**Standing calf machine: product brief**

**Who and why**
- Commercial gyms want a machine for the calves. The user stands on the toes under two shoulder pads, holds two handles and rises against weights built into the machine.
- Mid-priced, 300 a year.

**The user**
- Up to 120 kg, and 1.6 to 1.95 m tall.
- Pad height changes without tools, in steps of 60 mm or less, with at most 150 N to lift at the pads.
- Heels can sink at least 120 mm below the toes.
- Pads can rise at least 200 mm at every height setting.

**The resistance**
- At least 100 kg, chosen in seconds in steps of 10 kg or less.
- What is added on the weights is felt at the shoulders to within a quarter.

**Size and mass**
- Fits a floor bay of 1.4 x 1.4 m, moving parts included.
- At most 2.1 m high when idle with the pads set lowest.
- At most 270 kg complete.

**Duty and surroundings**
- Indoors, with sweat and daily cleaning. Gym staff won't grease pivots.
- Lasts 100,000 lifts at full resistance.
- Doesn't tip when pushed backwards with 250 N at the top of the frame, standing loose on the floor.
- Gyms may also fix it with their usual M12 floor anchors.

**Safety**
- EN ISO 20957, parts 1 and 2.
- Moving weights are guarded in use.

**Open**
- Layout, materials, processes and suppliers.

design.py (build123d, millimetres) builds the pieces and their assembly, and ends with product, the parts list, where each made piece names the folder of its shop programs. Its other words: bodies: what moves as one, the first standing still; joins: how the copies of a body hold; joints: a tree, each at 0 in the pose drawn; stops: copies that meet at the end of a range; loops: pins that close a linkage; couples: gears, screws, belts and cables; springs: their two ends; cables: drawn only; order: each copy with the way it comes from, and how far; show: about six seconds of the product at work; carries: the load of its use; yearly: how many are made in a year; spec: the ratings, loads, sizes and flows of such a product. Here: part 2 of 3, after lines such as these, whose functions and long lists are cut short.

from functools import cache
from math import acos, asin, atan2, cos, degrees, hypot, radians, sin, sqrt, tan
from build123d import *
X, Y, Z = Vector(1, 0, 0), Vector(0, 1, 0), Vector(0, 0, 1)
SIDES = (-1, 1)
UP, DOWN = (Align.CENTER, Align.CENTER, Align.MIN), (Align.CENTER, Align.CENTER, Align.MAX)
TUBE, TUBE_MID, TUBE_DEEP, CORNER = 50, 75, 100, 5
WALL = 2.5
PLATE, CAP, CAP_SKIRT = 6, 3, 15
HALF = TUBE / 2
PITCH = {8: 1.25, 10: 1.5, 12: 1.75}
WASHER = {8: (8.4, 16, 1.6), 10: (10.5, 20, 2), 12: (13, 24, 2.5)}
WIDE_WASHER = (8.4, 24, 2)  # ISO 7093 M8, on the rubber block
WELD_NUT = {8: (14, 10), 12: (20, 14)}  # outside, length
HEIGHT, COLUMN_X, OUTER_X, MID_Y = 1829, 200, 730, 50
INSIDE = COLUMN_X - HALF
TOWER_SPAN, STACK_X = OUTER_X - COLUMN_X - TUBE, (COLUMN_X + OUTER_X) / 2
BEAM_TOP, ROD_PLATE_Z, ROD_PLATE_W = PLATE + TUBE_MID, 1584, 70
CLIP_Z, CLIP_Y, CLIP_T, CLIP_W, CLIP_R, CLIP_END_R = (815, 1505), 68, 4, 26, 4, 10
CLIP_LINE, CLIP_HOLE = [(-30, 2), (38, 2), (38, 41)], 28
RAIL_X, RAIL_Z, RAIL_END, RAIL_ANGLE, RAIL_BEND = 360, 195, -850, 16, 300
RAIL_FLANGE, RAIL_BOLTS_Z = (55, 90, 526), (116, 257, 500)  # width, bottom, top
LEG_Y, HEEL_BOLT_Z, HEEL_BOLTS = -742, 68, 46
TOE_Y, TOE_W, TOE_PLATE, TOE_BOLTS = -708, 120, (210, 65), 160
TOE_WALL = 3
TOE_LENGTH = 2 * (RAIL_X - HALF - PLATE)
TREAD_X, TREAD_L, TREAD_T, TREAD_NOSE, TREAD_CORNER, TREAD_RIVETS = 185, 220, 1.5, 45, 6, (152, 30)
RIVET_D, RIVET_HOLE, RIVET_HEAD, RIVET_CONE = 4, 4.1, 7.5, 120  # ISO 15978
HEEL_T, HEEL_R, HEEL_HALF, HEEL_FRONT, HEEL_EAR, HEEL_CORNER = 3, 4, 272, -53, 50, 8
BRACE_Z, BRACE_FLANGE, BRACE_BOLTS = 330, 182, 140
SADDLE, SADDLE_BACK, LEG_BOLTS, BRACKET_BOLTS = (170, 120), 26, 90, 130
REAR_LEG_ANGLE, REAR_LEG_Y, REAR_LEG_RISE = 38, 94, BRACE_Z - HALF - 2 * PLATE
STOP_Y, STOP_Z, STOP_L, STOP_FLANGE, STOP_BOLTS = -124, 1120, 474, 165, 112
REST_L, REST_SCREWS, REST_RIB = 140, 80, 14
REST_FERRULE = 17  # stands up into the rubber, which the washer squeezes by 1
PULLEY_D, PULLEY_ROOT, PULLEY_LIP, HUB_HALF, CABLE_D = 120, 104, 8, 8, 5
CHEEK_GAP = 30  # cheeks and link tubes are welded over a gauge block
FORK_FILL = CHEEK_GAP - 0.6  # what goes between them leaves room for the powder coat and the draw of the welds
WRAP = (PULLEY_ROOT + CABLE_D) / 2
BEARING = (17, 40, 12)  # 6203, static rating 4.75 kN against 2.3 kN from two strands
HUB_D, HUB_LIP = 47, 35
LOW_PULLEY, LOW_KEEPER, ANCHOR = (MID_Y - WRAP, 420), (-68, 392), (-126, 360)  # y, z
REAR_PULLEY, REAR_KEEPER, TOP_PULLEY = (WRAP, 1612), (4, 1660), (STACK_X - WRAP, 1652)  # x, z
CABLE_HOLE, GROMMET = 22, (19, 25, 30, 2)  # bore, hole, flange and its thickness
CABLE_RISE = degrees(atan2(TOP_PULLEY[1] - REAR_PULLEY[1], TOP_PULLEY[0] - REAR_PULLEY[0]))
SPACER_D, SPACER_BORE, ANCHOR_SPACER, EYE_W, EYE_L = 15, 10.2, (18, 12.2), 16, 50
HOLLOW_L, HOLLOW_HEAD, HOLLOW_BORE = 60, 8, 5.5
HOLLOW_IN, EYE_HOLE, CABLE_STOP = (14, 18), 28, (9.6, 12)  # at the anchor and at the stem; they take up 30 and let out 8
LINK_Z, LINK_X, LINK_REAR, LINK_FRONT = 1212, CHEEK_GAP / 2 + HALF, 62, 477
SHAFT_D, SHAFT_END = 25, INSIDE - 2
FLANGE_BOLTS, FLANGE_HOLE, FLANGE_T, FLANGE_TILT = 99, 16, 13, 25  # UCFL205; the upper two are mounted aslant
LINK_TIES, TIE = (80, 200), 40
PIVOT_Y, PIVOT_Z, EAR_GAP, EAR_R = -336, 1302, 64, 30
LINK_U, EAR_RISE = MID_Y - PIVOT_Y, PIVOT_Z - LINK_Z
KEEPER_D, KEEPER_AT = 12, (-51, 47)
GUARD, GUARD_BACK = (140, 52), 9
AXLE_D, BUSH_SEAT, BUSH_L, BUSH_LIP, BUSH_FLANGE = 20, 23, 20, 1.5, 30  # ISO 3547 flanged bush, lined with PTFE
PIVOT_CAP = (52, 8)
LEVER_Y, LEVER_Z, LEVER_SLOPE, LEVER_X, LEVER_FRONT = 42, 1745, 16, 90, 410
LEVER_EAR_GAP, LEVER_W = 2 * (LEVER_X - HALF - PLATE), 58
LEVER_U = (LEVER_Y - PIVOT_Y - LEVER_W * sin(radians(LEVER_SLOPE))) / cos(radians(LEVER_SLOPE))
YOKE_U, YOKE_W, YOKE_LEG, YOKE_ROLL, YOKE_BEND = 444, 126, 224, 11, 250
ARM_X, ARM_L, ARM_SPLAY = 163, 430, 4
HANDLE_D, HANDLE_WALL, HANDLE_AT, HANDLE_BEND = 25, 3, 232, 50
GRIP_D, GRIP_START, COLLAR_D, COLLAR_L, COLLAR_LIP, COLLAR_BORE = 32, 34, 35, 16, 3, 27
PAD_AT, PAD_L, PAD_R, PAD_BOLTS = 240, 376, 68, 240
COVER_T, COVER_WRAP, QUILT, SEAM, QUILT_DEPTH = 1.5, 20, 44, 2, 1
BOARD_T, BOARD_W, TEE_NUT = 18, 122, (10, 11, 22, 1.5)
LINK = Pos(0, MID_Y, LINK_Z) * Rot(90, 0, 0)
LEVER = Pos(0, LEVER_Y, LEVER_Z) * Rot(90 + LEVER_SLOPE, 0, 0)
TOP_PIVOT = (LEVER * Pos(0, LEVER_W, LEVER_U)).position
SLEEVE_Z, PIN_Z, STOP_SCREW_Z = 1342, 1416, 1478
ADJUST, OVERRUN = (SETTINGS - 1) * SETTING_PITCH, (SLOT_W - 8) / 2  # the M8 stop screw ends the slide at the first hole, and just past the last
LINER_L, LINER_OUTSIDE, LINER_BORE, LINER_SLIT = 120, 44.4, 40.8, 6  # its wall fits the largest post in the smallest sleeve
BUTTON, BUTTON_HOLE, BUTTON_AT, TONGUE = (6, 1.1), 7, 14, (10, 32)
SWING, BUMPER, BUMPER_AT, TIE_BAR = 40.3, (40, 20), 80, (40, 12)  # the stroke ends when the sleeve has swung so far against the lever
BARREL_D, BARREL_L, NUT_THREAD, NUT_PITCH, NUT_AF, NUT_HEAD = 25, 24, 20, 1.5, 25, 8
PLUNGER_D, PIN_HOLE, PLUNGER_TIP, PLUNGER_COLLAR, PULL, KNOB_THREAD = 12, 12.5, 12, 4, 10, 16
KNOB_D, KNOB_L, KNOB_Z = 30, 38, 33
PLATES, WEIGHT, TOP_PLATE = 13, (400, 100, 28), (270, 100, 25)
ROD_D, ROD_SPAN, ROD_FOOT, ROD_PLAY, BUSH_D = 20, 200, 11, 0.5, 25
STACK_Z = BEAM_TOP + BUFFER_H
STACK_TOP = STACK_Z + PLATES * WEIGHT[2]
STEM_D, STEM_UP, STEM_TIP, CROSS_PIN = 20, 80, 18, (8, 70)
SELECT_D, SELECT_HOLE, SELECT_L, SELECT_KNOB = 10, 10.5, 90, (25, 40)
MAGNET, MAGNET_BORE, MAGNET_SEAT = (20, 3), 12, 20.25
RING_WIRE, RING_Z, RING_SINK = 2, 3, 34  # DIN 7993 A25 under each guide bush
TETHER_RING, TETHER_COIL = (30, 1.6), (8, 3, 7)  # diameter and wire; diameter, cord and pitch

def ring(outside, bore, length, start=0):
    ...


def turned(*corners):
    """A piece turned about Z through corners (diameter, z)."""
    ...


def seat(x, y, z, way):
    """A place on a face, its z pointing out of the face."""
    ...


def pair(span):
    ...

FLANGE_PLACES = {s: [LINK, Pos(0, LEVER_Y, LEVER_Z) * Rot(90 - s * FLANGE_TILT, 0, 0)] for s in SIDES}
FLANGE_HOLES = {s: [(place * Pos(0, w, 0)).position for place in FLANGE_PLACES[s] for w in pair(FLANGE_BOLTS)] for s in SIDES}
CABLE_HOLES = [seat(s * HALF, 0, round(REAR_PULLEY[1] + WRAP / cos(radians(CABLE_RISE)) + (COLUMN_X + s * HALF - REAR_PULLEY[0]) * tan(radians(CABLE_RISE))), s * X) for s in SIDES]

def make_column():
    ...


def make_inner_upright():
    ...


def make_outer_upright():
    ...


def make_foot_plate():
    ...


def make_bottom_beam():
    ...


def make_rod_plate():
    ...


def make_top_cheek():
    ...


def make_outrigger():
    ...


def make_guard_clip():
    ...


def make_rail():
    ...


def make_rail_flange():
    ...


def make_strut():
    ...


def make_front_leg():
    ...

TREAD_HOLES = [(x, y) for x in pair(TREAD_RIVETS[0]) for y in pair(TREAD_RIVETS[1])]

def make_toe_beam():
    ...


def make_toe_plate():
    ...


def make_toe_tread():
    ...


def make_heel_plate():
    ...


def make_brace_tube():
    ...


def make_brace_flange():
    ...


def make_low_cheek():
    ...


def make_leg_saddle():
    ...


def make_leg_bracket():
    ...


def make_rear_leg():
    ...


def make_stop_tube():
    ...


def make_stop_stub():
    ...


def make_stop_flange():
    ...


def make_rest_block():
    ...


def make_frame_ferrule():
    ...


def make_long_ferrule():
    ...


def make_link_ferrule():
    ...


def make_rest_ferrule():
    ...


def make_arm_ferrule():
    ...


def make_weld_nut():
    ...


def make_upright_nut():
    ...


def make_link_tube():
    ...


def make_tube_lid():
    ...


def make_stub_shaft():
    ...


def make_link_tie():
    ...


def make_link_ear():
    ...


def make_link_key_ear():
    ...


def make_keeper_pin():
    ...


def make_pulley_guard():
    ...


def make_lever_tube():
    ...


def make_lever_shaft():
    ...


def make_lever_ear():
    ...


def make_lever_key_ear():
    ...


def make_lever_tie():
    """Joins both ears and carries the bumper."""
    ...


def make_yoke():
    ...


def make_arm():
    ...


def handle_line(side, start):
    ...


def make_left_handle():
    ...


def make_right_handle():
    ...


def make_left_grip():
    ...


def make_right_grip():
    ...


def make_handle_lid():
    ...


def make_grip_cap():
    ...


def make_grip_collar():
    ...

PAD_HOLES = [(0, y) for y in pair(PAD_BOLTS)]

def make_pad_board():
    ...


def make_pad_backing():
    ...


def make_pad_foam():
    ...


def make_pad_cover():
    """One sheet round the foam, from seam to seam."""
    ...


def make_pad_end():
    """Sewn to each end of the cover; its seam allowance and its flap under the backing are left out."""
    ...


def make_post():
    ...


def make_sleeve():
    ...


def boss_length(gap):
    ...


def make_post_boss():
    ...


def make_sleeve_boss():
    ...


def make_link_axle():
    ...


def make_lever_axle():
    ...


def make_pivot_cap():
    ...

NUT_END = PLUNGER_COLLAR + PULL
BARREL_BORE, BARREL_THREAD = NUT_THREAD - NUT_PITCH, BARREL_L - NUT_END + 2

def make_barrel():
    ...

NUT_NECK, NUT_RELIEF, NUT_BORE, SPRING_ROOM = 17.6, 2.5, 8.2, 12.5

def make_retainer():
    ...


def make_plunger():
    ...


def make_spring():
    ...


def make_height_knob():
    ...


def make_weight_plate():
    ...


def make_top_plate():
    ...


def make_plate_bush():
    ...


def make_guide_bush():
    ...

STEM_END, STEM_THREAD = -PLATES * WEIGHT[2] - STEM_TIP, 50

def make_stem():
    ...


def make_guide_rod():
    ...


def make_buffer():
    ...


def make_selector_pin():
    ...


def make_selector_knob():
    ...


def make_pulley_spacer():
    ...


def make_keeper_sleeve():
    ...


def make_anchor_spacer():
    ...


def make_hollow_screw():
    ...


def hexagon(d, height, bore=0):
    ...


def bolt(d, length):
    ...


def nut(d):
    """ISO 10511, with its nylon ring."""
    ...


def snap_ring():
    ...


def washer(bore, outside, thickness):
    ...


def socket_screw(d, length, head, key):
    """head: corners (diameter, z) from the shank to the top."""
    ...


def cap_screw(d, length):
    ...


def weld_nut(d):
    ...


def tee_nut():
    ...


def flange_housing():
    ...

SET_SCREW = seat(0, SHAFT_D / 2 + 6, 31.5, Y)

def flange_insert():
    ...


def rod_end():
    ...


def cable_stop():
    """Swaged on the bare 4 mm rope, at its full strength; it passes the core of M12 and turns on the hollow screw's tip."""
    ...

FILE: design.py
def pulley():
    rim, root, hub, seat_r, half = PULLEY_D / 2, PULLEY_ROOT / 2, HUB_D / 2, BEARING[1] / 2, BEARING[2] / 2
    side = [(seat_r, half), (HUB_LIP / 2, half), (HUB_LIP / 2, HUB_HALF), (hub, HUB_HALF), (hub, 1.8), (root - 4, 1.8), (root - 2, 5), (rim, PULLEY_LIP + 3), (rim, PULLEY_LIP), (root, 2)]
    with BuildPart() as part:
        with BuildSketch(Plane.XZ) as section:
            Polygon(*[(r, -z) for r, z in side], *side[::-1], align=None)
            fillet([v for v in section.vertices() if abs(v.X - root) < 0.01], 2.5)
        revolve(axis=Axis.Z)
        with BuildSketch():
            with PolarLocations((hub + root - 3) / 2, 8):
                Rectangle(root - hub - 1, 2.4)
        extrude(amount=4.5, both=True, taper=2)  # ribs
    return part.part


def grommet():
    bore, hole, flange, lip = GROMMET
    return turned((bore, lip), (flange, lip), (flange, 0), (hole, 0), (hole, -WALL), (flange, -WALL), (flange, -WALL - lip), (bore, -WALL - lip))

def pivot_bush():
    return turned((AXLE_D, -BUSH_LIP), (BUSH_FLANGE, -BUSH_LIP), (BUSH_FLANGE, 0), (BUSH_SEAT, 0), (BUSH_SEAT, BUSH_L - 1), (BUSH_SEAT - 1, BUSH_L), (AXLE_D, BUSH_L))


def bumper():
    d, height = BUMPER
    return turned((0, -height), (8, -height), (8, 0), (d, 0), (d, height - 1), (d - 2, height), (0, height))


def rivet():
    """As set: flush in the tread, and bulged under the beam's wall."""
    d, grip, sink = RIVET_D, TREAD_T + TOE_WALL, (RIVET_HEAD - RIVET_D) / 2 / tan(radians(RIVET_CONE / 2))
    return turned((0, -grip - d), (d, -grip - d), (1.5 * d, -grip - d / 2), (1.5 * d, -grip), (d, -grip), (d, -sink), (RIVET_HEAD, 0), (d / 2, 0), (d / 2, -d / 2), (0, -d / 2))


def tether_ring():
    with BuildPart() as part:
        Torus(TETHER_RING[0] / 2, TETHER_RING[1] / 2, align=UP)
    return part.part


def tube_cap(d):
    """A flange with a hollow skirt, whose two ribs stand 0.5 into the tube's wall."""
    bore_w, bore_d = TUBE - 2 * WALL, d - 2 * WALL
    with BuildPart() as part:
        with BuildSketch():
            RectangleRounded(TUBE, d, CORNER)
        extrude(amount=CAP)
        fillet(part.edges().group_by(Axis.Z)[-1], 1.5)
        with BuildSketch():
            RectangleRounded(bore_w + 0.08, bore_d + 0.08, CORNER - WALL)
        extrude(amount=-CAP_SKIRT, taper=0.5)
        for depth in (5, 10):
            with BuildSketch(Plane.XY.offset(-depth)):
                RectangleRounded(bore_w + 1, bore_d + 1, CORNER - WALL + 0.5)
            extrude(amount=-3, taper=15)
        with BuildSketch(Plane.XY.offset(-CAP_SKIRT)):
            RectangleRounded(bore_w - 3.5, bore_d - 3.5, 1.5)
        extrude(amount=CAP_SKIRT, taper=0.5, mode=Mode.SUBTRACT)
    return part.part


def liner():
    """Slit along the rear, where the sleeve's seam lies; a button on a tongue snaps into each side wall."""
    (d, height), (width, length) = BUTTON, TONGUE
    with BuildPart() as button:
        Cylinder(d / 2, height, align=UP)
        split(bisect_by=Plane((0, 0, height), z_dir=(0, height, d / 2)), keep=Keep.BOTTOM)  # lead-in
    with BuildPart() as part:
        with BuildSketch():
            RectangleRounded(TUBE, TUBE, CORNER)
        extrude(amount=-CAP)
        with BuildSketch():
            RectangleRounded(LINER_OUTSIDE, LINER_OUTSIDE, CORNER - WALL)
        extrude(amount=LINER_L)
        with BuildSketch():
            RectangleRounded(LINER_BORE, LINER_BORE, CORNER)
            Rectangle(LINER_SLIT, TUBE, align=(Align.CENTER, Align.MIN))
        extrude(amount=LINER_L, both=True, mode=Mode.SUBTRACT)
        with BuildSketch(Plane.YZ):
            with Locations((0, BUTTON_AT - width / 2 + length)):
                Rectangle(width + 4, length + 2, align=(Align.CENTER, Align.MAX))
                Rectangle(width, length, align=(Align.CENTER, Align.MAX), mode=Mode.SUBTRACT)
            with Locations((0, PIN_Z - SLEEVE_Z)):
                Circle(PIN_HOLE / 2 + 2)
        extrude(amount=HALF, both=True, mode=Mode.SUBTRACT)
        add([Plane((s * LINER_OUTSIDE / 2, 0, BUTTON_AT), x_dir=s * Y, z_dir=s * X) * button.part for s in SIDES])
    return part.part


# ---- Places

ALONG_X, FLIP = Rot(0, 90, 0), Rot(180, 0, 0)
SIDE_VIEW = Rot(0, -90, 0)  # a plate in a link's frame: x forward, y up
RAILS = [Plane((s * COLUMN_X, -PLATE, RAIL_Z), x_dir=(s * sin(radians(RAIL_ANGLE)), -cos(radians(RAIL_ANGLE)), 0), z_dir=-s * Z).location for s in SIDES]
STRUTS = [Pos(s * COLUMN_X, -PLATE, RAIL_Z + TUBE_MID / 2) * Rot(0, 0, s * RAIL_ANGLE - 90) * Rot(90, 0, 0) * Pos(PLATE / 2 * tan(radians(RAIL_ANGLE)), 0, -PLATE / 2) for s in SIDES]
REAR_FOOT = Pos(0, REAR_LEG_Y + REAR_LEG_RISE * tan(radians(REAR_LEG_ANGLE)), 0)
FEET = [*[Pos(x, MID_Y, 0) for x in (-COLUMN_X, COLUMN_X, OUTER_X)], *[Pos(s * RAIL_X, LEG_Y, 0) for s in SIDES], REAR_FOOT * Rot(0, 0, 90)]
TREADS = [Pos(s * TREAD_X, TOE_Y, RAIL_Z + HALF) for s in SIDES]
CLIPS = [Plane((x, CLIP_Y, z), x_dir=Y, z_dir=way).location for x, way in ((OUTER_X - HALF, -X), (COLUMN_X + HALF, X)) for z in CLIP_Z]
FLANGES = [FLANGE_PLACES[s][k] * Pos(s * INSIDE, 0, 0) * Plane(x_dir=Y, z_dir=-s * X, origin=(0, 0, 0)).location for k in (0, 1) for s in SIDES]
YOKE = LEVER * Pos(0, YOKE_W, YOKE_U)
YOKE_LEGS = [YOKE * Rot(0, 0, -s * YOKE_ROLL) for s in SIDES]
ARMS = [leg * Pos(s * ARM_X, 0, HALF) * Rot(0, s * ARM_SPLAY, 0) for s, leg in zip(SIDES, YOKE_LEGS)]
HANDLES = [arm * Pos(0, 0, HANDLE_AT) for arm in ARMS]
GRIP_ENDS = [place * seat(*handle_line(s, 0)[3], handle_line(s, 0)[2] - handle_line(s, 0)[3]) for s, place in zip(SIDES, HANDLES)]
PADS = [arm * Pos(0, -HALF, PAD_AT) * Rot(-90, 0, 0) for arm in ARMS]
PIVOTS = [(Pos(0, PIVOT_Y, PIVOT_Z), EAR_GAP), (Pos(TOP_PIVOT), LEVER_EAR_GAP)]
PIVOT_CAPS = [place * seat(s * (gap / 2 + PLATE), 0, 0, s * X) for place, gap in PIVOTS for s in SIDES]
LINK_EARS, LEVER_EARS = LINK * Pos(0, 0, LINK_U) * SIDE_VIEW, LEVER * SIDE_VIEW
SWUNG = Pos(TOP_PIVOT) * Rot(SWING, 0, 0)  # the sleeve as the lever sees it at the end of the stroke
BUMPER_SEAT = SWUNG * Pos(0, HALF + BUMPER[1], -BUMPER_AT) * Rot(90, 0, 0)
PIN = seat(-HALF, PIVOT_Y, PIN_Z, -X)
STACK = Pos(STACK_X, MID_Y, 0)
SELECTOR = seat(STACK_X, MID_Y - WEIGHT[1] / 2, STACK_Z + WEIGHT[2] / 2, -Y)
PULLEYS = [seat(0, PIVOT_Y, LINK_Z, X), seat(0, *LOW_PULLEY, -X), *[seat(x, MID_Y, z, -Y) for x, z in (REAR_PULLEY, TOP_PULLEY)]]
RACES = [place * Pos(0, 0, -BEARING[2] / 2) for place in PULLEYS]
KEEPERS = [seat(0, *LOW_KEEPER, -X), seat(REAR_KEEPER[0], MID_Y, REAR_KEEPER[1], -Y)]
ANCHOR_LEAN = degrees(atan2(ANCHOR[0] - PIVOT_Y, LINK_Z - ANCHOR[1]) + asin(WRAP / hypot(ANCHOR[0] - PIVOT_Y, LINK_Z - ANCHOR[1])))
EYE = Pos(0, *ANCHOR) * Rot(ANCHOR_LEAN, 0, 0)
TERMINALS = [EYE * Pos(0, 0, EYE_L), STACK * Pos(0, 0, STACK_TOP + STEM_UP)]
TIPS = [place * Pos(0, 0, -depth) for place, depth in zip(TERMINALS, HOLLOW_IN)]
CHEEK_FACE = Pos(0, 0, CHEEK_GAP / 2 + PLATE)

# Bolted joints: thread, length, grip, and the faces under the washers
BOLTS = {
    "Frame": (12, 30, PLATE, [*[seat(s * COLUMN_X, -PLATE, z, -Y) for s in SIDES for z in RAIL_BOLTS_Z],
                              *[seat(s * COLUMN_X, -PLATE, STOP_Z + z, -Y) for s in SIDES for z in pair(STOP_BOLTS)],
                              *[seat(s * (INSIDE - PLATE), MID_Y, BRACE_Z + z, -s * X) for s in SIDES for z in pair(BRACE_BOLTS)],
                              *[seat(s * TOE_LENGTH / 2, TOE_Y + y, RAIL_Z, -s * X) for s in SIDES for y in pair(TOE_BOLTS)]]),
    "Bearing": (12, 85, TUBE + FLANGE_T + WASHER[12][2], [seat(s * (COLUMN_X + HALF), FLANGE_HOLES[s][k].Y, FLANGE_HOLES[s][k].Z, s * X) for k in range(4) for s in SIDES]),
    "Heel": (12, 75, TUBE + HEEL_T, [seat(s * (RAIL_X - HALF - HEEL_T), LEG_Y + y, HEEL_BOLT_Z, -s * X) for s in SIDES for y in pair(HEEL_BOLTS)]),
    "Leg": (12, 75, TUBE + PLATE, [Pos(x, MID_Y, BRACE_Z + HALF) for x in pair(LEG_BOLTS)]),
    "Bracket": (12, 100, TUBE_MID + PLATE, [seat(x, MID_Y + TUBE_MID / 2 + PLATE, BRACE_Z, Y) for x in pair(BRACKET_BOLTS)]),
    "Anchor": (12, 65, CHEEK_GAP + 2 * PLATE, [seat(0, *ANCHOR, -X) * CHEEK_FACE]),
    "Pulley": (10, 65, CHEEK_GAP + 2 * PLATE, [place * CHEEK_FACE for place in PULLEYS[1:] + KEEPERS]),
    "Link": (10, 150, CHEEK_GAP + 2 * TUBE, [PULLEYS[0] * Pos(0, 0, CHEEK_GAP / 2 + TUBE)]),
    "Rod": (10, 25, PLATE, [STACK * Pos(x, 0, ROD_PLATE_Z + PLATE) for x in pair(ROD_SPAN)]),
    "Pad": (8, 70, TUBE + COVER_T + BOARD_T, [pad * Pos(*spot, TUBE) for pad in PADS for spot in PAD_HOLES]),
    "Rest": (8, 80, TUBE + REST_FERRULE, [Pos(x, STOP_Y, STOP_Z + HALF + REST_FERRULE) for x in pair(REST_SCREWS)]),
}


def spread(piece, places):
    return [place * piece for place in places]

def under(joint, depth=0):
    """Places so far under a joint's washers."""
    return [place * Pos(0, 0, -depth) for place in BOLTS[joint][3]]


def washer_size(joint):
    return WIDE_WASHER if joint == "Rest" else WASHER[BOLTS[joint][0]]


def bolts(joint):
    d, length, _, _ = BOLTS[joint]
    return spread((cap_screw if joint == "Rest" else bolt)(d, length), under(joint, -washer_size(joint)[2]))


def washers(joint):
    return spread(washer(*washer_size(joint)), under(joint))


def nuts(joint):
    d, _, grip, _ = BOLTS[joint]
    return spread(nut(d), [place * FLIP for place in under(joint, grip)])


def cheeks(place, gap):
    """Places for two plates that leave a gap about the place's XY plane."""
    return [place * Pos(0, 0, z) for z in (gap / 2, -gap / 2 - PLATE)]


SQUARE_CAPS = [*[seat(x, STOP_Y, STOP_Z, X * x) for x in pair(STOP_L)], *[LINK * Pos(s * LINK_X, 0, LINK_FRONT) for s in SIDES],
               *[LEVER * Pos(s * LEVER_X, 0, LEVER_FRONT) * Rot(0, 0, -90) for s in SIDES], *[leg * Pos(s * YOKE_LEG, 0, 0) * Rot(0, s * 90, 0) for s, leg in zip(SIDES, YOKE_LEGS)],
               *[arm * Pos(0, 0, ARM_L) for arm in ARMS]]
GUARD_NUTS = [clip * seat(CLIP_LINE[2][0] + CLIP_T / 2, 0, CLIP_HOLE, X) for clip in CLIPS]
CLIP_SCREWS = [clip * Pos(0, 0, CLIP_T) for clip in CLIPS] + GUARD_NUTS
RIVETS = [tread * Pos(x, y, TREAD_T) for tread in TREADS for x, y in TREAD_HOLES]
STOP_SCREW = seat(0, PIVOT_Y - HALF + WALL - WELD_NUT[8][1], STOP_SCREW_Z, -Y)
LEVELS = [STACK * Pos(0, 0, STACK_Z + k * WEIGHT[2]) for k in range(PLATES)]

if __name__ == "__main__":
    assembly = Compound(children=[
        FEET[0] * make_column(),  # Column-1
        FEET[1] * make_inner_upright(),  # Inner upright-1
        FEET[2] * make_outer_upright(),  # Outer upright-1
        *spread(make_foot_plate(), FEET),  # Foot plate
        STACK * Pos(0, 0, BEAM_TOP - TUBE_MID / 2) * ALONG_X * make_bottom_beam(),  # Bottom beam-1
        STACK * Pos(0, 0, ROD_PLATE_Z) * make_rod_plate(),  # Rod plate-1
        *spread(make_top_cheek(), cheeks(Pos(TOP_PULLEY[0], MID_Y, TOP_PULLEY[1]) * Rot(90, 0, 0), CHEEK_GAP)),  # Top cheek
        *spread(make_outrigger(), cheeks(Pos(REAR_PULLEY[0], MID_Y, REAR_PULLEY[1]) * Rot(90, 0, 0), CHEEK_GAP)),  # Outrigger
        *spread(make_guard_clip(), CLIPS),  # Guard clip
        *spread(tube_cap(TUBE_DEEP), [foot * Pos(0, 0, HEIGHT - CAP) for foot in FEET[:2]]),  # Column cap
        *spread(make_rail(), RAILS),  # Rail
        *spread(make_rail_flange(), [Pos(s * COLUMN_X, 0, sum(RAIL_FLANGE[1:]) / 2) * Rot(90, 0, 0) for s in SIDES]),  # Rail flange
        *spread(make_strut(), STRUTS),  # Strut
        *spread(make_front_leg(), FEET[3:5]),  # Front leg
        *spread(tube_cap(TUBE_MID), [Pos(s * RAIL_X, RAIL_END, RAIL_Z) * Rot(90, 0, 0) for s in SIDES]),  # Rail cap
        Pos(0, TOE_Y, RAIL_Z) * make_toe_beam(),  # Toe beam-1
        *spread(make_toe_plate(), cheeks(Pos(0, TOE_Y, RAIL_Z) * Rot(90, 0, 0) * SIDE_VIEW, TOE_LENGTH)),  # Toe plate
        *spread(make_toe_tread(), TREADS),  # Toe tread
        Pos(0, LEG_Y, 0) * make_heel_plate(),  # Heel plate-1
        Pos(0, MID_Y, BRACE_Z) * ALONG_X * make_brace_tube(),  # Brace tube-1
        *spread(make_brace_flange(), cheeks(Pos(0, MID_Y, BRACE_Z) * Rot(90, 0, 0) * SIDE_VIEW, 2 * (INSIDE - PLATE))),  # Brace flange
        *spread(make_low_cheek(), cheeks(Plane.YZ.location, CHEEK_GAP)),  # Low cheek
        Pos(0, MID_Y + SADDLE_BACK, BRACE_Z - HALF - PLATE) * make_leg_saddle(),  # Leg saddle-1
        Pos(0, MID_Y + TUBE_MID / 2, BRACE_Z) * Rot(-90, 0, 0) * make_leg_bracket(),  # Leg bracket-1
        REAR_FOOT * Pos(0, 0, PLATE) * Rot(REAR_LEG_ANGLE, 0, 0) * make_rear_leg(),  # Rear leg-1
        Pos(0, STOP_Y, STOP_Z) * ALONG_X * make_stop_tube(),  # Stop tube-1
        *spread(make_stop_stub(), [Pos(s * COLUMN_X, -PLATE, STOP_Z) * Rot(90, 0, 0) for s in SIDES]),  # Stop stub
        *spread(make_stop_flange(), [Pos(s * COLUMN_X, 0, STOP_Z) * Rot(90, 0, 0) for s in SIDES]),  # Stop flange
        Pos(0, STOP_Y, STOP_Z + HALF) * make_rest_block(),  # Rest block-1
        *spread(make_frame_ferrule(), under("Bearing") + under("Heel", HEEL_T) + under("Leg")),  # Frame ferrule
        *spread(make_long_ferrule(), under("Bracket", PLATE)),  # Long ferrule
        *spread(make_link_ferrule(), under("Link", TUBE + CHEEK_GAP) + under("Link")),  # Link ferrule
        *spread(make_rest_ferrule(), under("Rest")),  # Rest ferrule
        *spread(make_arm_ferrule(), under("Pad")),  # Arm ferrule
        *spread(tube_cap(TUBE), SQUARE_CAPS),  # Square cap
        *spread(make_link_tube(), [LINK * Pos(s * LINK_X, 0, 0) for s in SIDES]),  # Link tube
        *spread(make_tube_lid(), [frame * Pos(s * x, 0, -LINK_REAR - CAP) for frame, x in ((LINK, LINK_X), (LEVER, LEVER_X)) for s in SIDES]),  # Tube lid
        *spread(make_stub_shaft(), [LINK * seat(s * CHEEK_GAP / 2, 0, 0, s * X) for s in SIDES]),  # Stub shaft
        *spread(make_link_tie(), [LINK * Pos(-CHEEK_GAP / 2, 0, u) * ALONG_X for u in LINK_TIES]),  # Link tie
        cheeks(LINK_EARS, EAR_GAP)[0] * make_link_key_ear(),  # Link key ear-1
        cheeks(LINK_EARS, EAR_GAP)[1] * make_link_ear(),  # Link ear-1
        LINK_EARS * Pos(*KEEPER_AT, -EAR_GAP / 2 - PLATE - 1) * make_keeper_pin(),  # Keeper pin-1
        *spread(make_pulley_guard(), cheeks(LINK * Pos(0, -HALF, LINK_U - GUARD_BACK) * SIDE_VIEW, EAR_GAP)),  # Pulley guard
        *spread(make_lever_tube(), [LEVER * Pos(s * LEVER_X, 0, 0) for s in SIDES]),  # Lever tube
        LEVER * Pos(-SHAFT_END, 0, 0) * ALONG_X * make_lever_shaft(),  # Lever shaft-1
        cheeks(LEVER_EARS, LEVER_EAR_GAP)[0] * make_lever_key_ear(),  # Lever key ear-1
        cheeks(LEVER_EARS, LEVER_EAR_GAP)[1] * make_lever_ear(),  # Lever ear-1
        BUMPER_SEAT * make_lever_tie(),  # Lever tie-1
        BUMPER_SEAT * bumper(),  # Bumper-1
        YOKE * make_yoke(),  # Yoke-1
        *spread(make_arm(), [ARMS[0] * Rot(0, 0, 180), ARMS[1]]),  # Arm
        HANDLES[0] * make_left_handle(),  # Left handle-1
        HANDLES[1] * make_right_handle(),  # Right handle-1
        *spread(make_handle_lid(), [place * seat(-s * HALF, 0, 0, -s * X) for s, place in zip(SIDES, HANDLES)]),  # Handle lid
        HANDLES[0] * make_left_grip(),  # Left grip-1
        HANDLES[1] * make_right_grip(),  # Right grip-1
        *spread(make_grip_collar(), [place * seat(s * GRIP_START, 0, 0, s * X) for s, place in zip(SIDES, HANDLES)]),  # Grip collar
        *spread(make_grip_cap(), GRIP_ENDS),  # Grip cap
        *spread(make_pad_board(), [pad * Pos(0, 0, -COVER_T - BOARD_T) for pad in PADS]),  # Pad board
        *spread(make_pad_foam(), [pad * Pos(0, 0, -COVER_T - BOARD_T) for pad in PADS]),  # Pad foam
        *spread(make_pad_cover(), PADS),  # Pad cover
        *spread(make_pad_end(), [pad * Rot(0, 0, angle) for pad in PADS for angle in (0, 180)]),  # Pad end
        *spread(make_pad_backing(), [pad * Pos(0, 0, -COVER_T) for pad in PADS]),  # Pad backing
        PIVOTS[0][0] * make_post(),  # Post-1
        PIVOTS[0][0] * ALONG_X * make_post_boss(),  # Post boss-1
        PIVOTS[1][0] * make_sleeve(),  # Sleeve-1
        PIVOTS[1][0] * ALONG_X * make_sleeve_boss(),  # Sleeve boss-1
        Pos(0, PIVOT_Y, SLEEVE_Z) * liner(),  # Liner-1
        *spread(pivot_bush(), [place * seat(s * boss_length(gap) / 2, 0, 0, -s * X) for place, gap in PIVOTS for s in SIDES]),  # Pivot bush
        LINK_EARS * Pos(0, EAR_RISE) * make_link_axle(),  # Link axle-1
        LEVER_EARS * Pos(LEVER_U, LEVER_W) * make_lever_axle(),  # Lever axle-1
        *spread(make_pivot_cap(), PIVOT_CAPS),  # Pivot cap
        PIN * make_barrel(),  # Barrel-1
        PIN * make_retainer(),  # Retainer-1
        PIN * make_plunger(),  # Plunger-1
        PIN * Pos(0, 0, PLUNGER_COLLAR) * make_spring(),  # Spring-1
        PIN * Pos(0, 0, KNOB_Z) * make_height_knob(),  # Height knob-1
        *spread(make_weight_plate(), LEVELS),  # Weight plate
        *spread(make_plate_bush(), [level * Pos(x, 0, WEIGHT[2]) for level in LEVELS for x in pair(ROD_SPAN)]),  # Plate bush
        STACK * Pos(0, 0, STACK_TOP) * make_top_plate(),  # Top plate-1
        *spread(make_guide_bush(), [STACK * Pos(x, 0, STACK_TOP + TOP_PLATE[2]) * FLIP for x in pair(ROD_SPAN)]),  # Guide bush
        STACK * Pos(0, 0, STACK_TOP) * make_stem(),  # Stem-1
        *spread(make_guide_rod(), [STACK * Pos(x, 0, 0) for x in pair(ROD_SPAN)]),  # Guide rod
        *spread(make_buffer(), [STACK * Pos(x, 0, BEAM_TOP) for x in pair(ROD_SPAN)]),  # Buffer
        SELECTOR * make_selector_pin(),  # Selector pin-1
        SELECTOR * make_selector_knob(),  # Selector knob-1
        *spread(pulley(), PULLEYS),  # Pulley
        *spread(make_pulley_spacer(), [place * seat(0, 0, s * BEARING[2] / 2, s * Z) for place in PULLEYS for s in SIDES]),  # Pulley spacer
        *spread(make_keeper_sleeve(), [place * Pos(0, 0, -FORK_FILL / 2) for place in KEEPERS]),  # Keeper sleeve
        *spread(make_anchor_spacer(), [EYE * seat(s * EYE_W / 2, 0, 0, s * X) for s in SIDES]),  # Anchor spacer
        *spread(make_hollow_screw(), [tip * Pos(0, 0, HOLLOW_L) for tip in TIPS]),  # Hollow screw
        *spread(cable_stop(), TIPS),  # Cable stop
        *spread(grommet(), [FEET[1] * place for place in CABLE_HOLES]),  # Grommet
        STACK * Pos(0, 0, STACK_TOP + TOP_PLATE[2]) * tether_ring(),  # Tether ring-1
        EYE * rod_end(),  # Rod end-1
        *spread(hexagon(12, 6, 12), TERMINALS),  # Lock nut
        *spread(flange_housing(), FLANGES),  # Flange housing
        *spread(flange_insert(), FLANGES),  # Flange insert
        *spread(socket_screw(6, 6, [(6, 0)], 3), [place * SET_SCREW for place in FLANGES]),  # Set screw
        *spread(ring(BEARING[1], 25, BEARING[2]), RACES),  # Outer ring
        *spread(ring(24.4, BEARING[0], BEARING[2]), RACES),  # Inner ring
        STACK * seat(0, TOP_PLATE[1] / 2 - 2, STACK_TOP + TOP_PLATE[2] / 2, -Y) * ring(CROSS_PIN[0], 5, CROSS_PIN[1]),  # Cross pin-1

        SELECTOR * ring(MAGNET[0], MAGNET_BORE, MAGNET[1]),  # Magnet-1
        *bolts("Frame"),  # Frame bolt
        *washers("Frame"),  # Frame washer
        *spread(make_weld_nut(), under("Frame", PLATE)),  # Weld nut
        *bolts("Bearing"),  # Bearing bolt
        *washers("Bearing"),  # Bearing washer
        *spread(washer(*WASHER[12]), under("Bearing", BOLTS["Bearing"][2])),  # Flange washer
        *nuts("Bearing"),  # Bearing nut
        *bolts("Heel"),  # Heel bolt
        *washers("Heel"),  # Heel washer
        *nuts("Heel"),  # Heel nut
        *bolts("Leg"),  # Leg bolt
        *washers("Leg"),  # Leg washer
        *nuts("Leg"),  # Leg nut
        *bolts("Bracket"),  # Bracket bolt
        *washers("Bracket"),  # Bracket washer
        *nuts("Bracket"),  # Bracket nut
        *bolts("Anchor"),  # Anchor bolt
        *washers("Anchor"),  # Anchor washer
        *nuts("Anchor"),  # Anchor nut
        *bolts("Pulley"),  # Pulley bolt
        *washers("Pulley"),  # Pulley washer
        *nuts("Pulley"),  # Pulley nut
        *bolts("Link"),  # Link bolt
        *washers("Link"),  # Link washer
        *nuts("Link"),  # Link nut
        *bolts("Rest"),  # Rest bolt
        *washers("Rest"),  # Rest washer
        *nuts("Rest"),  # Rest nut
        *bolts("Rod"),  # Rod bolt
        *washers("Rod"),  # Rod washer
        *bolts("Pad"),  # Pad bolt
        *washers("Pad"),  # Pad washer
        *spread(tee_nut(), under("Pad", TUBE + COVER_T + BOARD_T)),  # Tee nut
        *spread(cap_screw(8, 16), CLIP_SCREWS),  # Clip screw
        *spread(make_upright_nut(), CLIPS),  # Upright nut
        *spread(weld_nut(8), GUARD_NUTS),  # Clip nut
        *spread(rivet(), RIVETS),  # Tread rivet
        *spread(socket_screw(8, 20, [(8, -4.96), (17.9, 0)], 5), [place * Pos(0, 0, PIVOT_CAP[1]) for place in PIVOT_CAPS]),  # Cap screw
        STOP_SCREW * weld_nut(8),  # Stop nut-1
        STOP_SCREW * cap_screw(8, 16),  # Stop screw-1
        *spread(snap_ring(), [STACK * Pos(x, 0, STACK_TOP + RING_Z) for x in pair(ROD_SPAN)]),  # Snap ring
    ])

# ---- The product

STEEL, FREE_STEEL, ALUMINIUM = "mild steel S235", "free-cutting steel 11SMnPb30", "aluminium 6061-T6"

MADE = {
    (STEEL, "black paint"): "Column, Inner upright, Outer upright, Foot plate, Bottom beam, Rod plate, Top cheek, Outrigger, Guard clip, Rail, Rail flange, Strut, Front leg, "
                            "Toe plate, Heel plate, Brace tube, Brace flange, Low cheek, Leg saddle, Leg bracket, Rear leg, Stop tube, Stop stub, "
                            "Frame ferrule, Long ferrule, Rest ferrule, Weld nut, Upright nut",
    ("structural steel S355", "black paint"): "Toe beam, Stop flange",
    ("structural steel S355", "#8f1d10 paint"): "Left handle, Right handle",
    (STEEL, "#8f1d10 paint"): "Link tube, Tube lid, Stub shaft, Link tie, Link ear, Link key ear, Keeper pin, Pulley guard, Lever tube, Lever shaft, Lever ear, Lever key ear, "
                              "Lever tie, Yoke, Arm, Handle lid, Post, Post boss, Sleeve, Sleeve boss, Barrel, Link ferrule, Arm ferrule",
    (STEEL, "#2a2a2c paint"): "Weight plate, Top plate",
    ("steel C45", "chrome"): "Guide rod, Stem, Link axle, Lever axle",
    ("steel C45", "zinc steel"): "Selector pin",
    ("alloy steel 42CrMo4", "zinc steel"): "Plunger",  # bar as sold, quenched and tempered
    (FREE_STEEL, "zinc steel"): "Retainer, Hollow screw, Pulley spacer, Keeper sleeve, Anchor spacer",
    ("spring steel", "steel"): "Spring",
    (ALUMINIUM, "aluminium"): "Pivot cap, Grip collar, Grip cap",
    ("aluminium 5052-H32", "aluminium"): "Toe tread",
    ("PA6", "black plastic"): "Plate bush",
    ("acetal (POM)", "black plastic"): "Guide bush, Height knob",
    (ALUMINIUM, "black paint"): "Selector knob",
    ("rubber", "black rubber"): "Rest block, Buffer, Left grip, Right grip",
    ("plywood", "plywood"): "Pad board",
    ("foam", "grey foam"): "Pad foam",
    ("leather", "#202124 leather"): "Pad cover, Pad end, Pad backing",
}
PIECES = {name: {"folder": name.lower().replace(" ", "_"), "material": material, "finish": finish} for (material, finish), names in MADE.items() for name in names.split(", ")}


def thread(d, start, end, male=False, pitch=None):
    return {"male": male, "d": d, "pitch": pitch or PITCH[d], "from": [0, 0, start], "to": [0, 0, end]}


for joint, (d, length, _, _) in BOLTS.items():
    PIECES[f"{joint} bolt"] = {"bought": f"{'ISO4762' if joint == 'Rest' else 'ISO4017'} M{d}x{length}"}
    if joint in ("Anchor", "Pulley", "Link"):  # these are axles, and have a plain shank
        PIECES[f"{joint} bolt"] = {"bought": f"hexagon bolt ISO 4014 M{d}x{length} 8.8", "material": "bolt steel 23MnB4",
                                   "threads": [thread(d, 2 * d + (6 if length <= 125 else 12) - length, -length, True)]}
    PIECES[f"{joint} washer"] = {"bought": f"ISO7089 M{d}"}
    if joint not in ("Frame", "Rod", "Pad"):
        PIECES[f"{joint} nut"] = {"bought": f"ISO10511 M{d}"}
PIECES |= {
    "Clip nut": {"bought": "round weld nut M8", "material": STEEL, "finish": "black paint", "threads": [thread(8, 0, -WELD_NUT[8][1])]},
    "Stop nut": {"bought": "round weld nut M8", "material": STEEL, "finish": "#8f1d10 paint", "threads": [thread(8, 0, -WELD_NUT[8][1])]},
    "Tee nut": {"bought": "pronged T-nut M8", "material": STEEL, "finish": "zinc steel", "threads": [thread(8, -TEE_NUT[3], TEE_NUT[1])]},
    "Rod end": {"bought": "female rod end M12", "material": "steel C45", "finish": "zinc steel", "threads": [thread(12, EYE_L, EYE_L - 22)]},
    "Flange housing": {"bought": "flange bearing unit UCFL205", "material": "cast iron", "finish": "black paint"},
    "Flange insert": {"bought": "flange bearing unit UCFL205", "material": "bearing steel 100Cr6", "finish": "steel",
                      "threads": [{"male": False, "d": 6, "pitch": 1, "from": list(SET_SCREW.position - 1.5 * Y), "to": list(SET_SCREW.position - 6 * Y)}]},
    "Set screw": {"bought": "ISO4026 M6x6", "finish": "blackened steel"},
    **{name: {"bought": "cable pulley 120 with sealed ball bearing 6203", "material": material, "finish": finish}
       for name, material, finish in (("Pulley", "PA6-GF30", "black plastic"), ("Outer ring", "bearing steel 100Cr6", "steel"), ("Inner ring", "bearing steel 100Cr6", "steel"))},
    **{name: {"bought": f"ribbed tube plug {d}x{TUBE}", "material": "TPE", "finish": "#232426 plastic"}
       for name, d in (("Column cap", TUBE_DEEP), ("Rail cap", TUBE_MID), ("Square cap", TUBE))},
    "Liner": {"bought": "snap-in telescope tube liner 50/40x120", "material": "PA6", "finish": "black plastic"},
    "Pivot bush": {"bought": "self-lubricating flanged bush ISO 3547 20x23x21.5", "material": "sintered bronze", "finish": "bronze"},
    "Bumper": {"bought": "rubber bump stop 40x20 with steel stud M8", "material": "rubber", "finish": "black rubber", "threads": [thread(8, 0, -BUMPER[1], True)]},
    "Grommet": {"bought": "open grommet 19x25x2.5", "material": "rubber", "finish": "black rubber"},
    "Cable stop": {"bought": "swaged ball terminal MS20664C5", "material": "stainless steel 304", "finish": "steel"},
    "Tether ring": {"bought": "split ring 30", "material": "spring steel", "finish": "chrome"},
    "Tread rivet": {"bought": "countersunk blind rivet ISO 15978 4x10", "material": "aluminium 5052-H32", "finish": "aluminium", "set": True},
    "Cross pin": {"bought": "slotted spring pin ISO 8752 8x70", "material": "spring steel", "finish": "blackened steel"},
    "Snap ring": {"bought": "round wire circlip DIN 7993 A25", "material": "spring steel", "finish": "blackened steel"},
    "Magnet": {"bought": "ring magnet 20x12x3", "material": "steel", "finish": "chrome"},
    "Lock nut": {"bought": "ISO4035 M12"},
    "Clip screw": {"bought": "ISO4762 M8x16"},
    "Cap screw": {"bought": "ISO10642 M8x20"},
    "Stop screw": {"bought": "ISO4762 M8x16"},  # class 12.9
    "Rest washer": {"bought": "wide washer 8.4x24x2", "material": STEEL},
    "Flange washer": {"bought": "ISO7089 M12"},
}
for piece in PIECES.values():
    piece.setdefault("finish", "zinc steel")
for name, threads in {
    "Barrel": [thread(NUT_THREAD, BARREL_L, BARREL_L - BARREL_THREAD, pitch=NUT_PITCH)],
    "Retainer": [thread(NUT_THREAD, NUT_END, BARREL_L - NUT_RELIEF, True, NUT_PITCH)],
    "Plunger": [thread(8, KNOB_Z + KNOB_THREAD, KNOB_Z, True)],
    "Height knob": [thread(8, 0, KNOB_THREAD + 2)],
    "Selector pin": [thread(SELECT_D, MAGNET[1] + KNOB_THREAD, MAGNET[1], True)],
    "Selector knob": [thread(SELECT_D, MAGNET[1], MAGNET[1] + KNOB_THREAD + 2)],
    "Hollow screw": [thread(12, -HOLLOW_L, -4, True)],
    "Stem": [thread(12, STEM_UP, STEM_UP - STEM_THREAD)],
}.items():
    PIECES[name]["threads"] = threads


def copies(text):
    """'Rail 1, Weld nut 1-3 7' -> Rail-1, Weld nut-1, Weld nut-2, Weld nut-3, Weld nut-7; a bare name is its first copy."""
    found = []
    for item in text.split(", "):
        name = item.rstrip("0123456789- ")
        for run in item[len(name):].split() or ["1"]:
            found += [f"{name}-{k}" for k in range(int(run.split("-")[0]), int(run.split("-")[-1]) + 1)]
    return found


def put(text, way=None, travel=150):
    names = [text] if text.startswith("@") else copies(text)
    return {"put": names, "from": list(way), "travel": travel} if way else {"put": names}


def group(name, *steps):
    return {"group": name, "steps": list(steps)}


def outward(place):
    return place.z_axis.direction


def fasten(joint, numbers, room=0):
    _, length, _, places = BOLTS[joint]
    way = outward(places[int(copies(f"{joint} {numbers}")[0].split("-")[1]) - 1])
    steps = [put(f"{joint} washer {numbers}", way, 20 + room), put(f"{joint} bolt {numbers}", way, length + 5 + room)]
    steps += [put(f"Flange washer {numbers}", -way, 25)] * (joint == "Bearing")
    return steps + [put(f"{joint} nut {numbers}", -way, 30)] * (f"{joint} nut" in PIECES)


def joined(kind, *pairs):
    """Each pair is two lists of copies: one to many, or one to one."""
    return [[a, b, kind] for first, second in pairs for a, b in zip(copies(first) * len(copies(second)) if len(copies(first)) == 1 else copies(first), copies(second))]


def cable_points():
    """From the anchor over the four pulleys to the stem: body, point, direction."""
    def wrap(body, centre, level, angles):
        turn = 1 if angles[-1] > angles[0] else -1
        return [[body, list(centre + (level * cos(radians(a)) + Z * sin(radians(a))) * WRAP), list((Z * cos(radians(a)) - level * sin(radians(a))) * turn)] for a in angles]

    link, low, rear, top = [place.position for place in PULLEYS]
    lean = degrees(atan2(low.Y - link.Y, link.Z - low.Z) - asin(2 * WRAP / (link - low).length))
    heads = [tip * Pos(0, 0, HOLLOW_L + HOLLOW_HEAD) for tip in TIPS]
    return [*[["frame", list(place.position), list(outward(place))] for place in (TIPS[0], heads[0])],
            *wrap("link", link, Y, (180 + ANCHOR_LEAN, 150, 105, 60, lean)), *wrap("frame", low, Y, (180 + lean, 230, 270, 315, 360)),
            *wrap("frame", rear, X, (180, 135, 90 + CABLE_RISE)), *wrap("frame", top, X, (90 + CABLE_RISE, 45, 0)),
            *[["stack", list(place.position), list(-Z)] for place in (heads[1], TIPS[1])]]


def tether_points():
    """From the ring on the stem over the top plate's edge, and in coils down the stack to the selector's knob."""
    d, _, pitch = TETHER_COIL
    knob_top = (SELECTOR * Pos(0, 0, SELECT_KNOB[1] / 2)).position + Z * (SELECT_KNOB[0] / 2 - 3)
    ring_z, top = STACK_TOP + TOP_PLATE[2] + 2, Vector(knob_top.X, knob_top.Y, STACK_TOP)
    coil = [Pos(top - Z * pitch * k / 3) * Rot(0, 0, 120 * k) * Pos(d / 2, 0) for k in range(3 * int((top.Z - knob_top.Z) / pitch - 2))]
    return [["stack", [STACK_X, MID_Y - TETHER_RING[0] / 2, ring_z], list(-Y)], ["stack", [STACK_X, MID_Y - TOP_PLATE[1] / 2, ring_z], list(-Y)],
            *[["stack", list(place.position), list(place.y_axis.direction - Z * pitch / d / 3)] for place in coil], ["selector", list(knob_top), list(-Z)]]


def lift_at_bumper():
    """The link's angle when the shortest upright has swung against the bumper."""
    reach = ((SWUNG * Pos(0, 0, PIVOT_Z - TOP_PIVOT.Z)).position - LEVER.position).length
    frame, arm = LEVER.position - LINK.position, Vector(0, PIVOT_Y, PIVOT_Z) - LINK.position
    return arm.get_angle(frame) - degrees(acos((frame.length ** 2 + arm.length ** 2 - reach ** 2) / (2 * frame.length * arm.length)))


def stack_rise(angle):
    """Both strands under the link's pulley grow, and the stack rises by their sum."""
    def strands(a):
        y, z = MID_Y - LINK_U * cos(radians(a)), LINK_Z + LINK_U * sin(radians(a))
        return sum(hypot(y - p[0], z - p[1]) for p in (ANCHOR, LOW_PULLEY))
    return strands(angle) - strands(0)


def raise_to(angle, seconds):
    turn = degrees(RATIO * angle / WRAP)
    return {"move": {"lift": angle, "height": 0, **{f"pulley {k}": turn * share for k, share in enumerate((0.5, 1, 1, 1), 1)}}, "seconds": seconds}


LIFT = lift_at_bumper()  # the pads rise 340 at the lowest setting, and 208 at the highest
RATIO = stack_rise(LIFT) / LIFT  # the mean, measured between centres, where it falls from 12.8 to 9.7 mm a degree over the stroke; along the cable's tangents it is 12.9 to 9.98
LEVER_UP, AHEAD = LEVER.y_axis.direction, outward(LEVER)
PAD_UP = [outward(pad) for pad in PADS]

BODIES = {
    "frame": copies("Column"),
    "link": copies("Link tube 1-2, Link ferrule 1-2, Tube lid 1-2, Stub shaft 1-2, Link tie 1-2, Link ear, Link key ear, Keeper pin, Pulley guard 1-2, Square cap 3-4, Flange insert 1-2, Set screw 1-2, "
                   "Link axle, Pivot cap 1-2, Cap screw 1-2, Link bolt, Link washer, Link nut, Pulley spacer 1-2, Inner ring"),
    "post": copies("Post, Post boss, Pivot bush 1-2"),
    "sleeve": copies("Sleeve, Sleeve boss, Liner, Pivot bush 3-4, Barrel, Retainer, Spring, Stop screw, Stop nut"),
    "plunger": copies("Plunger, Height knob"),
    "lever": copies("Lever tube 1-2, Tube lid 3-4, Lever shaft, Lever ear, Lever key ear, Lever tie, Bumper, Yoke, Arm 1-2, Arm ferrule 1-4, Left handle, Right handle, Handle lid 1-2, Left grip, Right grip, "
                    "Grip collar 1-2, Grip cap 1-2, Square cap 5-10, Flange insert 3-4, Set screw 3-4, Lever axle, Pivot cap 3-4, Cap screw 3-4, "
                    "Pad board 1-2, Pad foam 1-2, Pad cover 1-2, Pad end 1-4, Pad backing 1-2, Tee nut 1-4, Pad bolt 1-4, Pad washer 1-4"),
    "stack": copies(f"Top plate, Guide bush 1-2, Snap ring 1-2, Stem, Cross pin, Hollow screw 2, Cable stop 2, Lock nut 2, Tether ring, Weight plate 1-{PLATES}, Plate bush 1-{2 * PLATES}"),
    "selector": copies("Selector pin, Selector knob, Magnet"),
    **{f"pulley {k}": copies(f"Pulley {k}, Outer ring {k}") for k in (1, 2, 3, 4)},
}

JOINS = [  # screws in tapped holes and both knobs are fitted with thread locker, which is no join here
    *joined("weld",  # MIG
            ("Column", "Foot plate 1, Weld nut 1-3 7-8 11-12, Frame ferrule 1 3 5 7"),
            ("Inner upright", "Foot plate 2, Bottom beam, Rod plate, Outer upright, Outrigger 1-2, Weld nut 4-6 9-10 13-14, Upright nut 3-4, Frame ferrule 2 4 6 8"),
            ("Outer upright", "Foot plate 3, Bottom beam, Rod plate, Top cheek 1-2, Upright nut 1-2"), ("Rod plate", "Top cheek 1-2"),
            ("Rail 1", "Rail flange 1, Strut 1, Front leg 1, Weld nut 15-16"), ("Rail 2", "Rail flange 2, Strut 2, Front leg 2, Weld nut 17-18"),
            ("Strut 1-2", "Rail flange 1-2"), ("Front leg 1-2", "Foot plate 4-5"), ("Front leg 1 1 2 2", "Frame ferrule 9-12"), ("Toe beam", "Toe plate 1-2"),
            ("Guard clip 1-4", "Clip nut 1-4"),
            ("Brace tube", "Brace flange 1-2, Low cheek 1-2, Frame ferrule 13-14, Long ferrule 1-2"), ("Leg saddle", "Leg bracket, Rear leg"), ("Rear leg", "Foot plate 6"),
            ("Stop tube", "Stop stub 1-2, Rest ferrule 1-2"), ("Stop stub 1-2", "Stop flange 1-2"),
            ("Link tube 1", "Link tie 1-2, Stub shaft 1, Link key ear, Pulley guard 1, Tube lid 1, Link ferrule 1"),
            ("Link tube 2", "Link tie 1-2, Stub shaft 2, Link ear, Pulley guard 2, Tube lid 2, Link ferrule 2"), ("Keeper pin", "Link key ear, Link ear"),
            ("Lever shaft", "Lever tube 1-2"), ("Lever tube 1-2", "Lever key ear, Lever ear"), ("Lever tie", "Lever key ear, Lever ear"), ("Lever tube 1-2", "Tube lid 3-4"),
            ("Yoke", "Lever key ear, Lever ear, Arm 1-2"),  # the weld fills the flare between each arm's end and the yoke's corners
            ("Arm 1-2", "Left handle, Right handle"), ("Arm 1-2", "Handle lid 1-2"), ("Arm 1 1 2 2", "Arm ferrule 1-4"),
            ("Post", "Post boss"), ("Sleeve", "Sleeve boss, Barrel, Stop nut")),
    *joined("press",
            ("Column cap 1-2", "Column, Inner upright"), ("Rail cap 1-2", "Rail 1-2"),
            ("Square cap 1-10", "Stop tube 1 1, Link tube 1-2, Lever tube 1-2, Yoke 1 1, Arm 1-2"),
            ("Pivot bush 1-4", "Post boss 1 1, Sleeve boss 1 1"), ("Pulley spacer 1-8", "Inner ring 1 1 2 2 3 3 4 4"),
            *[(f"Weight plate {k}", f"Plate bush {2 * k - 1}-{2 * k}") for k in range(1, PLATES + 1)],  # a light fit; the next plate keeps the heads down
            ("Top plate", "Guide bush 1-2, Cross pin"), ("Tee nut 1-4", "Pad board 1 1 2 2")),  # the T-nuts' prongs bite into the board
    *joined("snap", ("Snap ring 1-2", "Guide bush 1-2"), ("Sleeve", "Liner"), ("Inner upright", "Grommet 1-2")),
    *joined("stake", ("Toe beam", "Tread rivet 1-8"), ("Tread rivet 1-8", "Toe tread 1 1 1 1 2 2 2 2")),
    *joined("sew", ("Pad end 1-4", "Pad cover 1 1 2 2")),
    *joined("glue", ("Left grip", "Left handle, Grip collar 1, Grip cap 1"), ("Right grip", "Right handle, Grip collar 2, Grip cap 2"), ("Magnet", "Selector knob"),
            ("Pad board 1-2", "Pad foam 1-2"), ("Pad board 1-2", "Pad cover 1-2"), ("Pad board 1-2", "Pad backing 1-2")),  # cover and backing are stapled too
    *joined("rests", (f"Weight plate 2-{PLATES}, Top plate", f"Weight plate 1-{PLATES}"), ("Tether ring", "Top plate")),  # stem and cable keep the ring captive
]

JOINTS = [
    {"name": "lift", "type": "hinge", "on": "frame", "moves": "link", "at": list(LINK.position), "axis": list(-X), "range": [0, LIFT], "after": {"height": 0}, "holds_by": "hand"},
    # Lever and upright swing only as far as the loop takes them, 43 and 45 degrees
    {"name": "lever", "type": "hinge", "on": "frame", "moves": "lever", "at": list(LEVER.position), "axis": list(-X)},
    {"name": "upright", "type": "hinge", "on": "link", "moves": "post", "at": [0, PIVOT_Y, PIVOT_Z], "axis": list(X)},
    {"name": "height", "type": "slide", "on": "post", "moves": "sleeve", "at": [0, PIVOT_Y, PIN_Z], "axis": list(Z), "range": [0, ADJUST + OVERRUN],
     "after": {"height pin": PULL, "lift": 0}, "holds_by": copies("Plunger, Post")},
    {"name": "height pin", "type": "slide", "on": "sleeve", "moves": "plunger", "at": list(PIN.position), "axis": list(-X), "range": [0, PULL]},
    {"name": "stack", "type": "slide", "on": "frame", "moves": "stack", "at": [STACK_X, MID_Y, STACK_TOP], "axis": list(Z), "range": [0, stack_rise(LIFT)]},  # as far as the cable takes it
    {"name": "selector", "type": "slide", "on": "stack", "moves": "selector", "at": list(SELECTOR.position), "axis": list(-Y), "range": [0, SELECT_L + 5],
     "comes_out": True, "holds_by": copies("Magnet, Weight plate")},
    *[{"name": f"pulley {k}", "type": "hinge", "on": "link" if k == 1 else "frame", "moves": f"pulley {k}", "at": list(place.position), "axis": list(outward(place))}
      for k, place in enumerate(PULLEYS, 1)],
]

ORDER = [  # each weldment is powder coated before its caps, bushes and screws go in
    *[group(f"clip {k}", put(f"Guard clip {k}"), put(f"Clip nut {k}", Y, 20)) for k in (1, 2, 3, 4)],
    group("tower", put("Inner upright"), put("Frame ferrule 2 4 6 8", -X), put("Bottom beam", X), put("Rod plate", X), put("Outer upright", X, 600), put("Foot plate 2-3", -Z),
          put("Top cheek 1", -Y), put("Top cheek 2", Y), put("Outrigger 1-2", -X), put("Weld nut 4-6 9-10", -Y), put("Weld nut 13-14, Upright nut 1-2", -X, 30),
          put("Upright nut 3-4", X, 30), put("Column cap 2", Z), put("Grommet 1", -X, 20), put("Grommet 2", X, 20),
          *[put(f"@clip {k}", Y) for k in (1, 2, 3, 4)], put("Clip screw 1-2", -X, 60), put("Clip screw 3-4", X, 60), put("Clip screw 5-8", Y, 25)),
    group("column", put("Column"), put("Frame ferrule 1 3 5 7", X), put("Foot plate 1", -Z), put("Weld nut 1-3 7-8", -Y), put("Weld nut 11-12", X), put("Column cap 1", Z)),
    group("pulley brace", put("Brace tube"), put("Frame ferrule 13-14", Z), put("Long ferrule 1-2", Y),
          put("Brace flange 1", -X), put("Brace flange 2", X), put("Low cheek 1-2", Z)),
    group("rear leg", put("Leg saddle"), put("Leg bracket", Z), put("Rear leg", -Z), put("Foot plate 6", -Z)),
    group("stop brace", put("Stop tube"), put("Rest ferrule 1-2", Z), put("Stop stub 1-2", Y), put("Stop flange 1-2", Y),
          put("Square cap 1", -X), put("Square cap 2", X), put("Rest block", Z), *fasten("Rest", "1-2")),
    *[group(f"rail {k}", put(f"Rail {k}"), put(f"Rail flange {k}", Y), put(f"Strut {k}", Z, 350), put(f"Front leg {k}", -Z), put(f"Foot plate {k + 3}", -Z),
            put(f"Frame ferrule {2 * k + 7}-{2 * k + 8}", s * X), put(f"Weld nut {2 * k + 13}-{2 * k + 14}", -s * X), put(f"Rail cap {k}", -Y)) for k, s in enumerate(SIDES, 1)],
    group("toe beam", put("Toe beam"), put("Toe plate 1", -X), put("Toe plate 2", X), put("Toe tread 1-2", Z), put("Tread rivet 1-8", Z)),
    group("link", put("Link tube 1"), put("Link tie 1-2", X), put("Link tube 2", X),
          put("Stub shaft 1, Link ferrule 1", -X), put("Stub shaft 2, Link ferrule 2", X), put("Link key ear, Link ear", Z),
          put("Keeper pin", X), put("Pulley guard 1-2", -Z), put("Tube lid 1-2", Y), put("Square cap 3-4", -Y),
          put("Flange housing 1, Flange insert 1", -X), put("Flange housing 2, Flange insert 2", X),
          *[put(f"Set screw {k}", outward(FLANGES[k - 1] * SET_SCREW), 40) for k in (1, 2)]),

    *[group(f"cover {k}", put(f"Pad cover {k}"), *[put(f"Pad end {2 * k - n}", s * pad.y_axis.direction, 20) for n, s in enumerate(SIDES)]) for k, pad in enumerate(PADS, 1)],
    *[group(f"pad {k}", put(f"Pad board {k}"), put(f"Tee nut {2 * k - 1}-{2 * k}", -up), put(f"Pad foam {k}", -up),
            {**put(f"@cover {k}"), "in_place": "wound"}, put(f"Pad backing {k}", up)) for k, up in enumerate(PAD_UP, 1)],  # the sewn cover is pulled round foam and board
    *[group(f"{side} grip", put(f"{side} grip"), put(f"Grip collar {k}", -s * ARMS[k - 1].x_axis.direction, 30)) for k, s, side in ((1, -1, "Left"), (2, 1, "Right"))],
    group("lever", put("Lever shaft"), put("Lever tube 1", -X), put("Lever tube 2", X), put("Lever key ear, Lever ear", LEVER_UP), put("Lever tie", LEVER_UP),
          put("Tube lid 3-4", -AHEAD), put("Yoke", AHEAD),
          put("Arm 1-2", AHEAD), put("Arm ferrule 1-2", PAD_UP[0]), put("Arm ferrule 3-4", PAD_UP[1]),
          *[step for k, s, side in ((1, -1, "Left"), (2, 1, "Right")) for out in [s * ARMS[k - 1].x_axis.direction]
            for step in (put(f"{side} handle", out), put(f"Handle lid {k}", -out, 30))],
          *[{**put(f"@{side} grip"), "along": f"{side} handle-1"} for side in ("Left", "Right")],
          *[put(f"Grip cap {k}", -outward(place), 40) for k, place in enumerate(GRIP_ENDS, 1)],
          *[put(f"Square cap {k}", outward(SQUARE_CAPS[k - 1]), 25) for k in range(5, 11)], put("Bumper", outward(BUMPER_SEAT), 30),
          put("@pad 1", -PAD_UP[0], 40), put("@pad 2", -PAD_UP[1], 40), *fasten("Pad", "1-2"), *fasten("Pad", "3-4"),
          put("Flange housing 3, Flange insert 3", -X), put("Flange housing 4, Flange insert 4", X),
          *[put(f"Set screw {k}", outward(FLANGES[k - 1] * SET_SCREW), 40) for k in (3, 4)]),
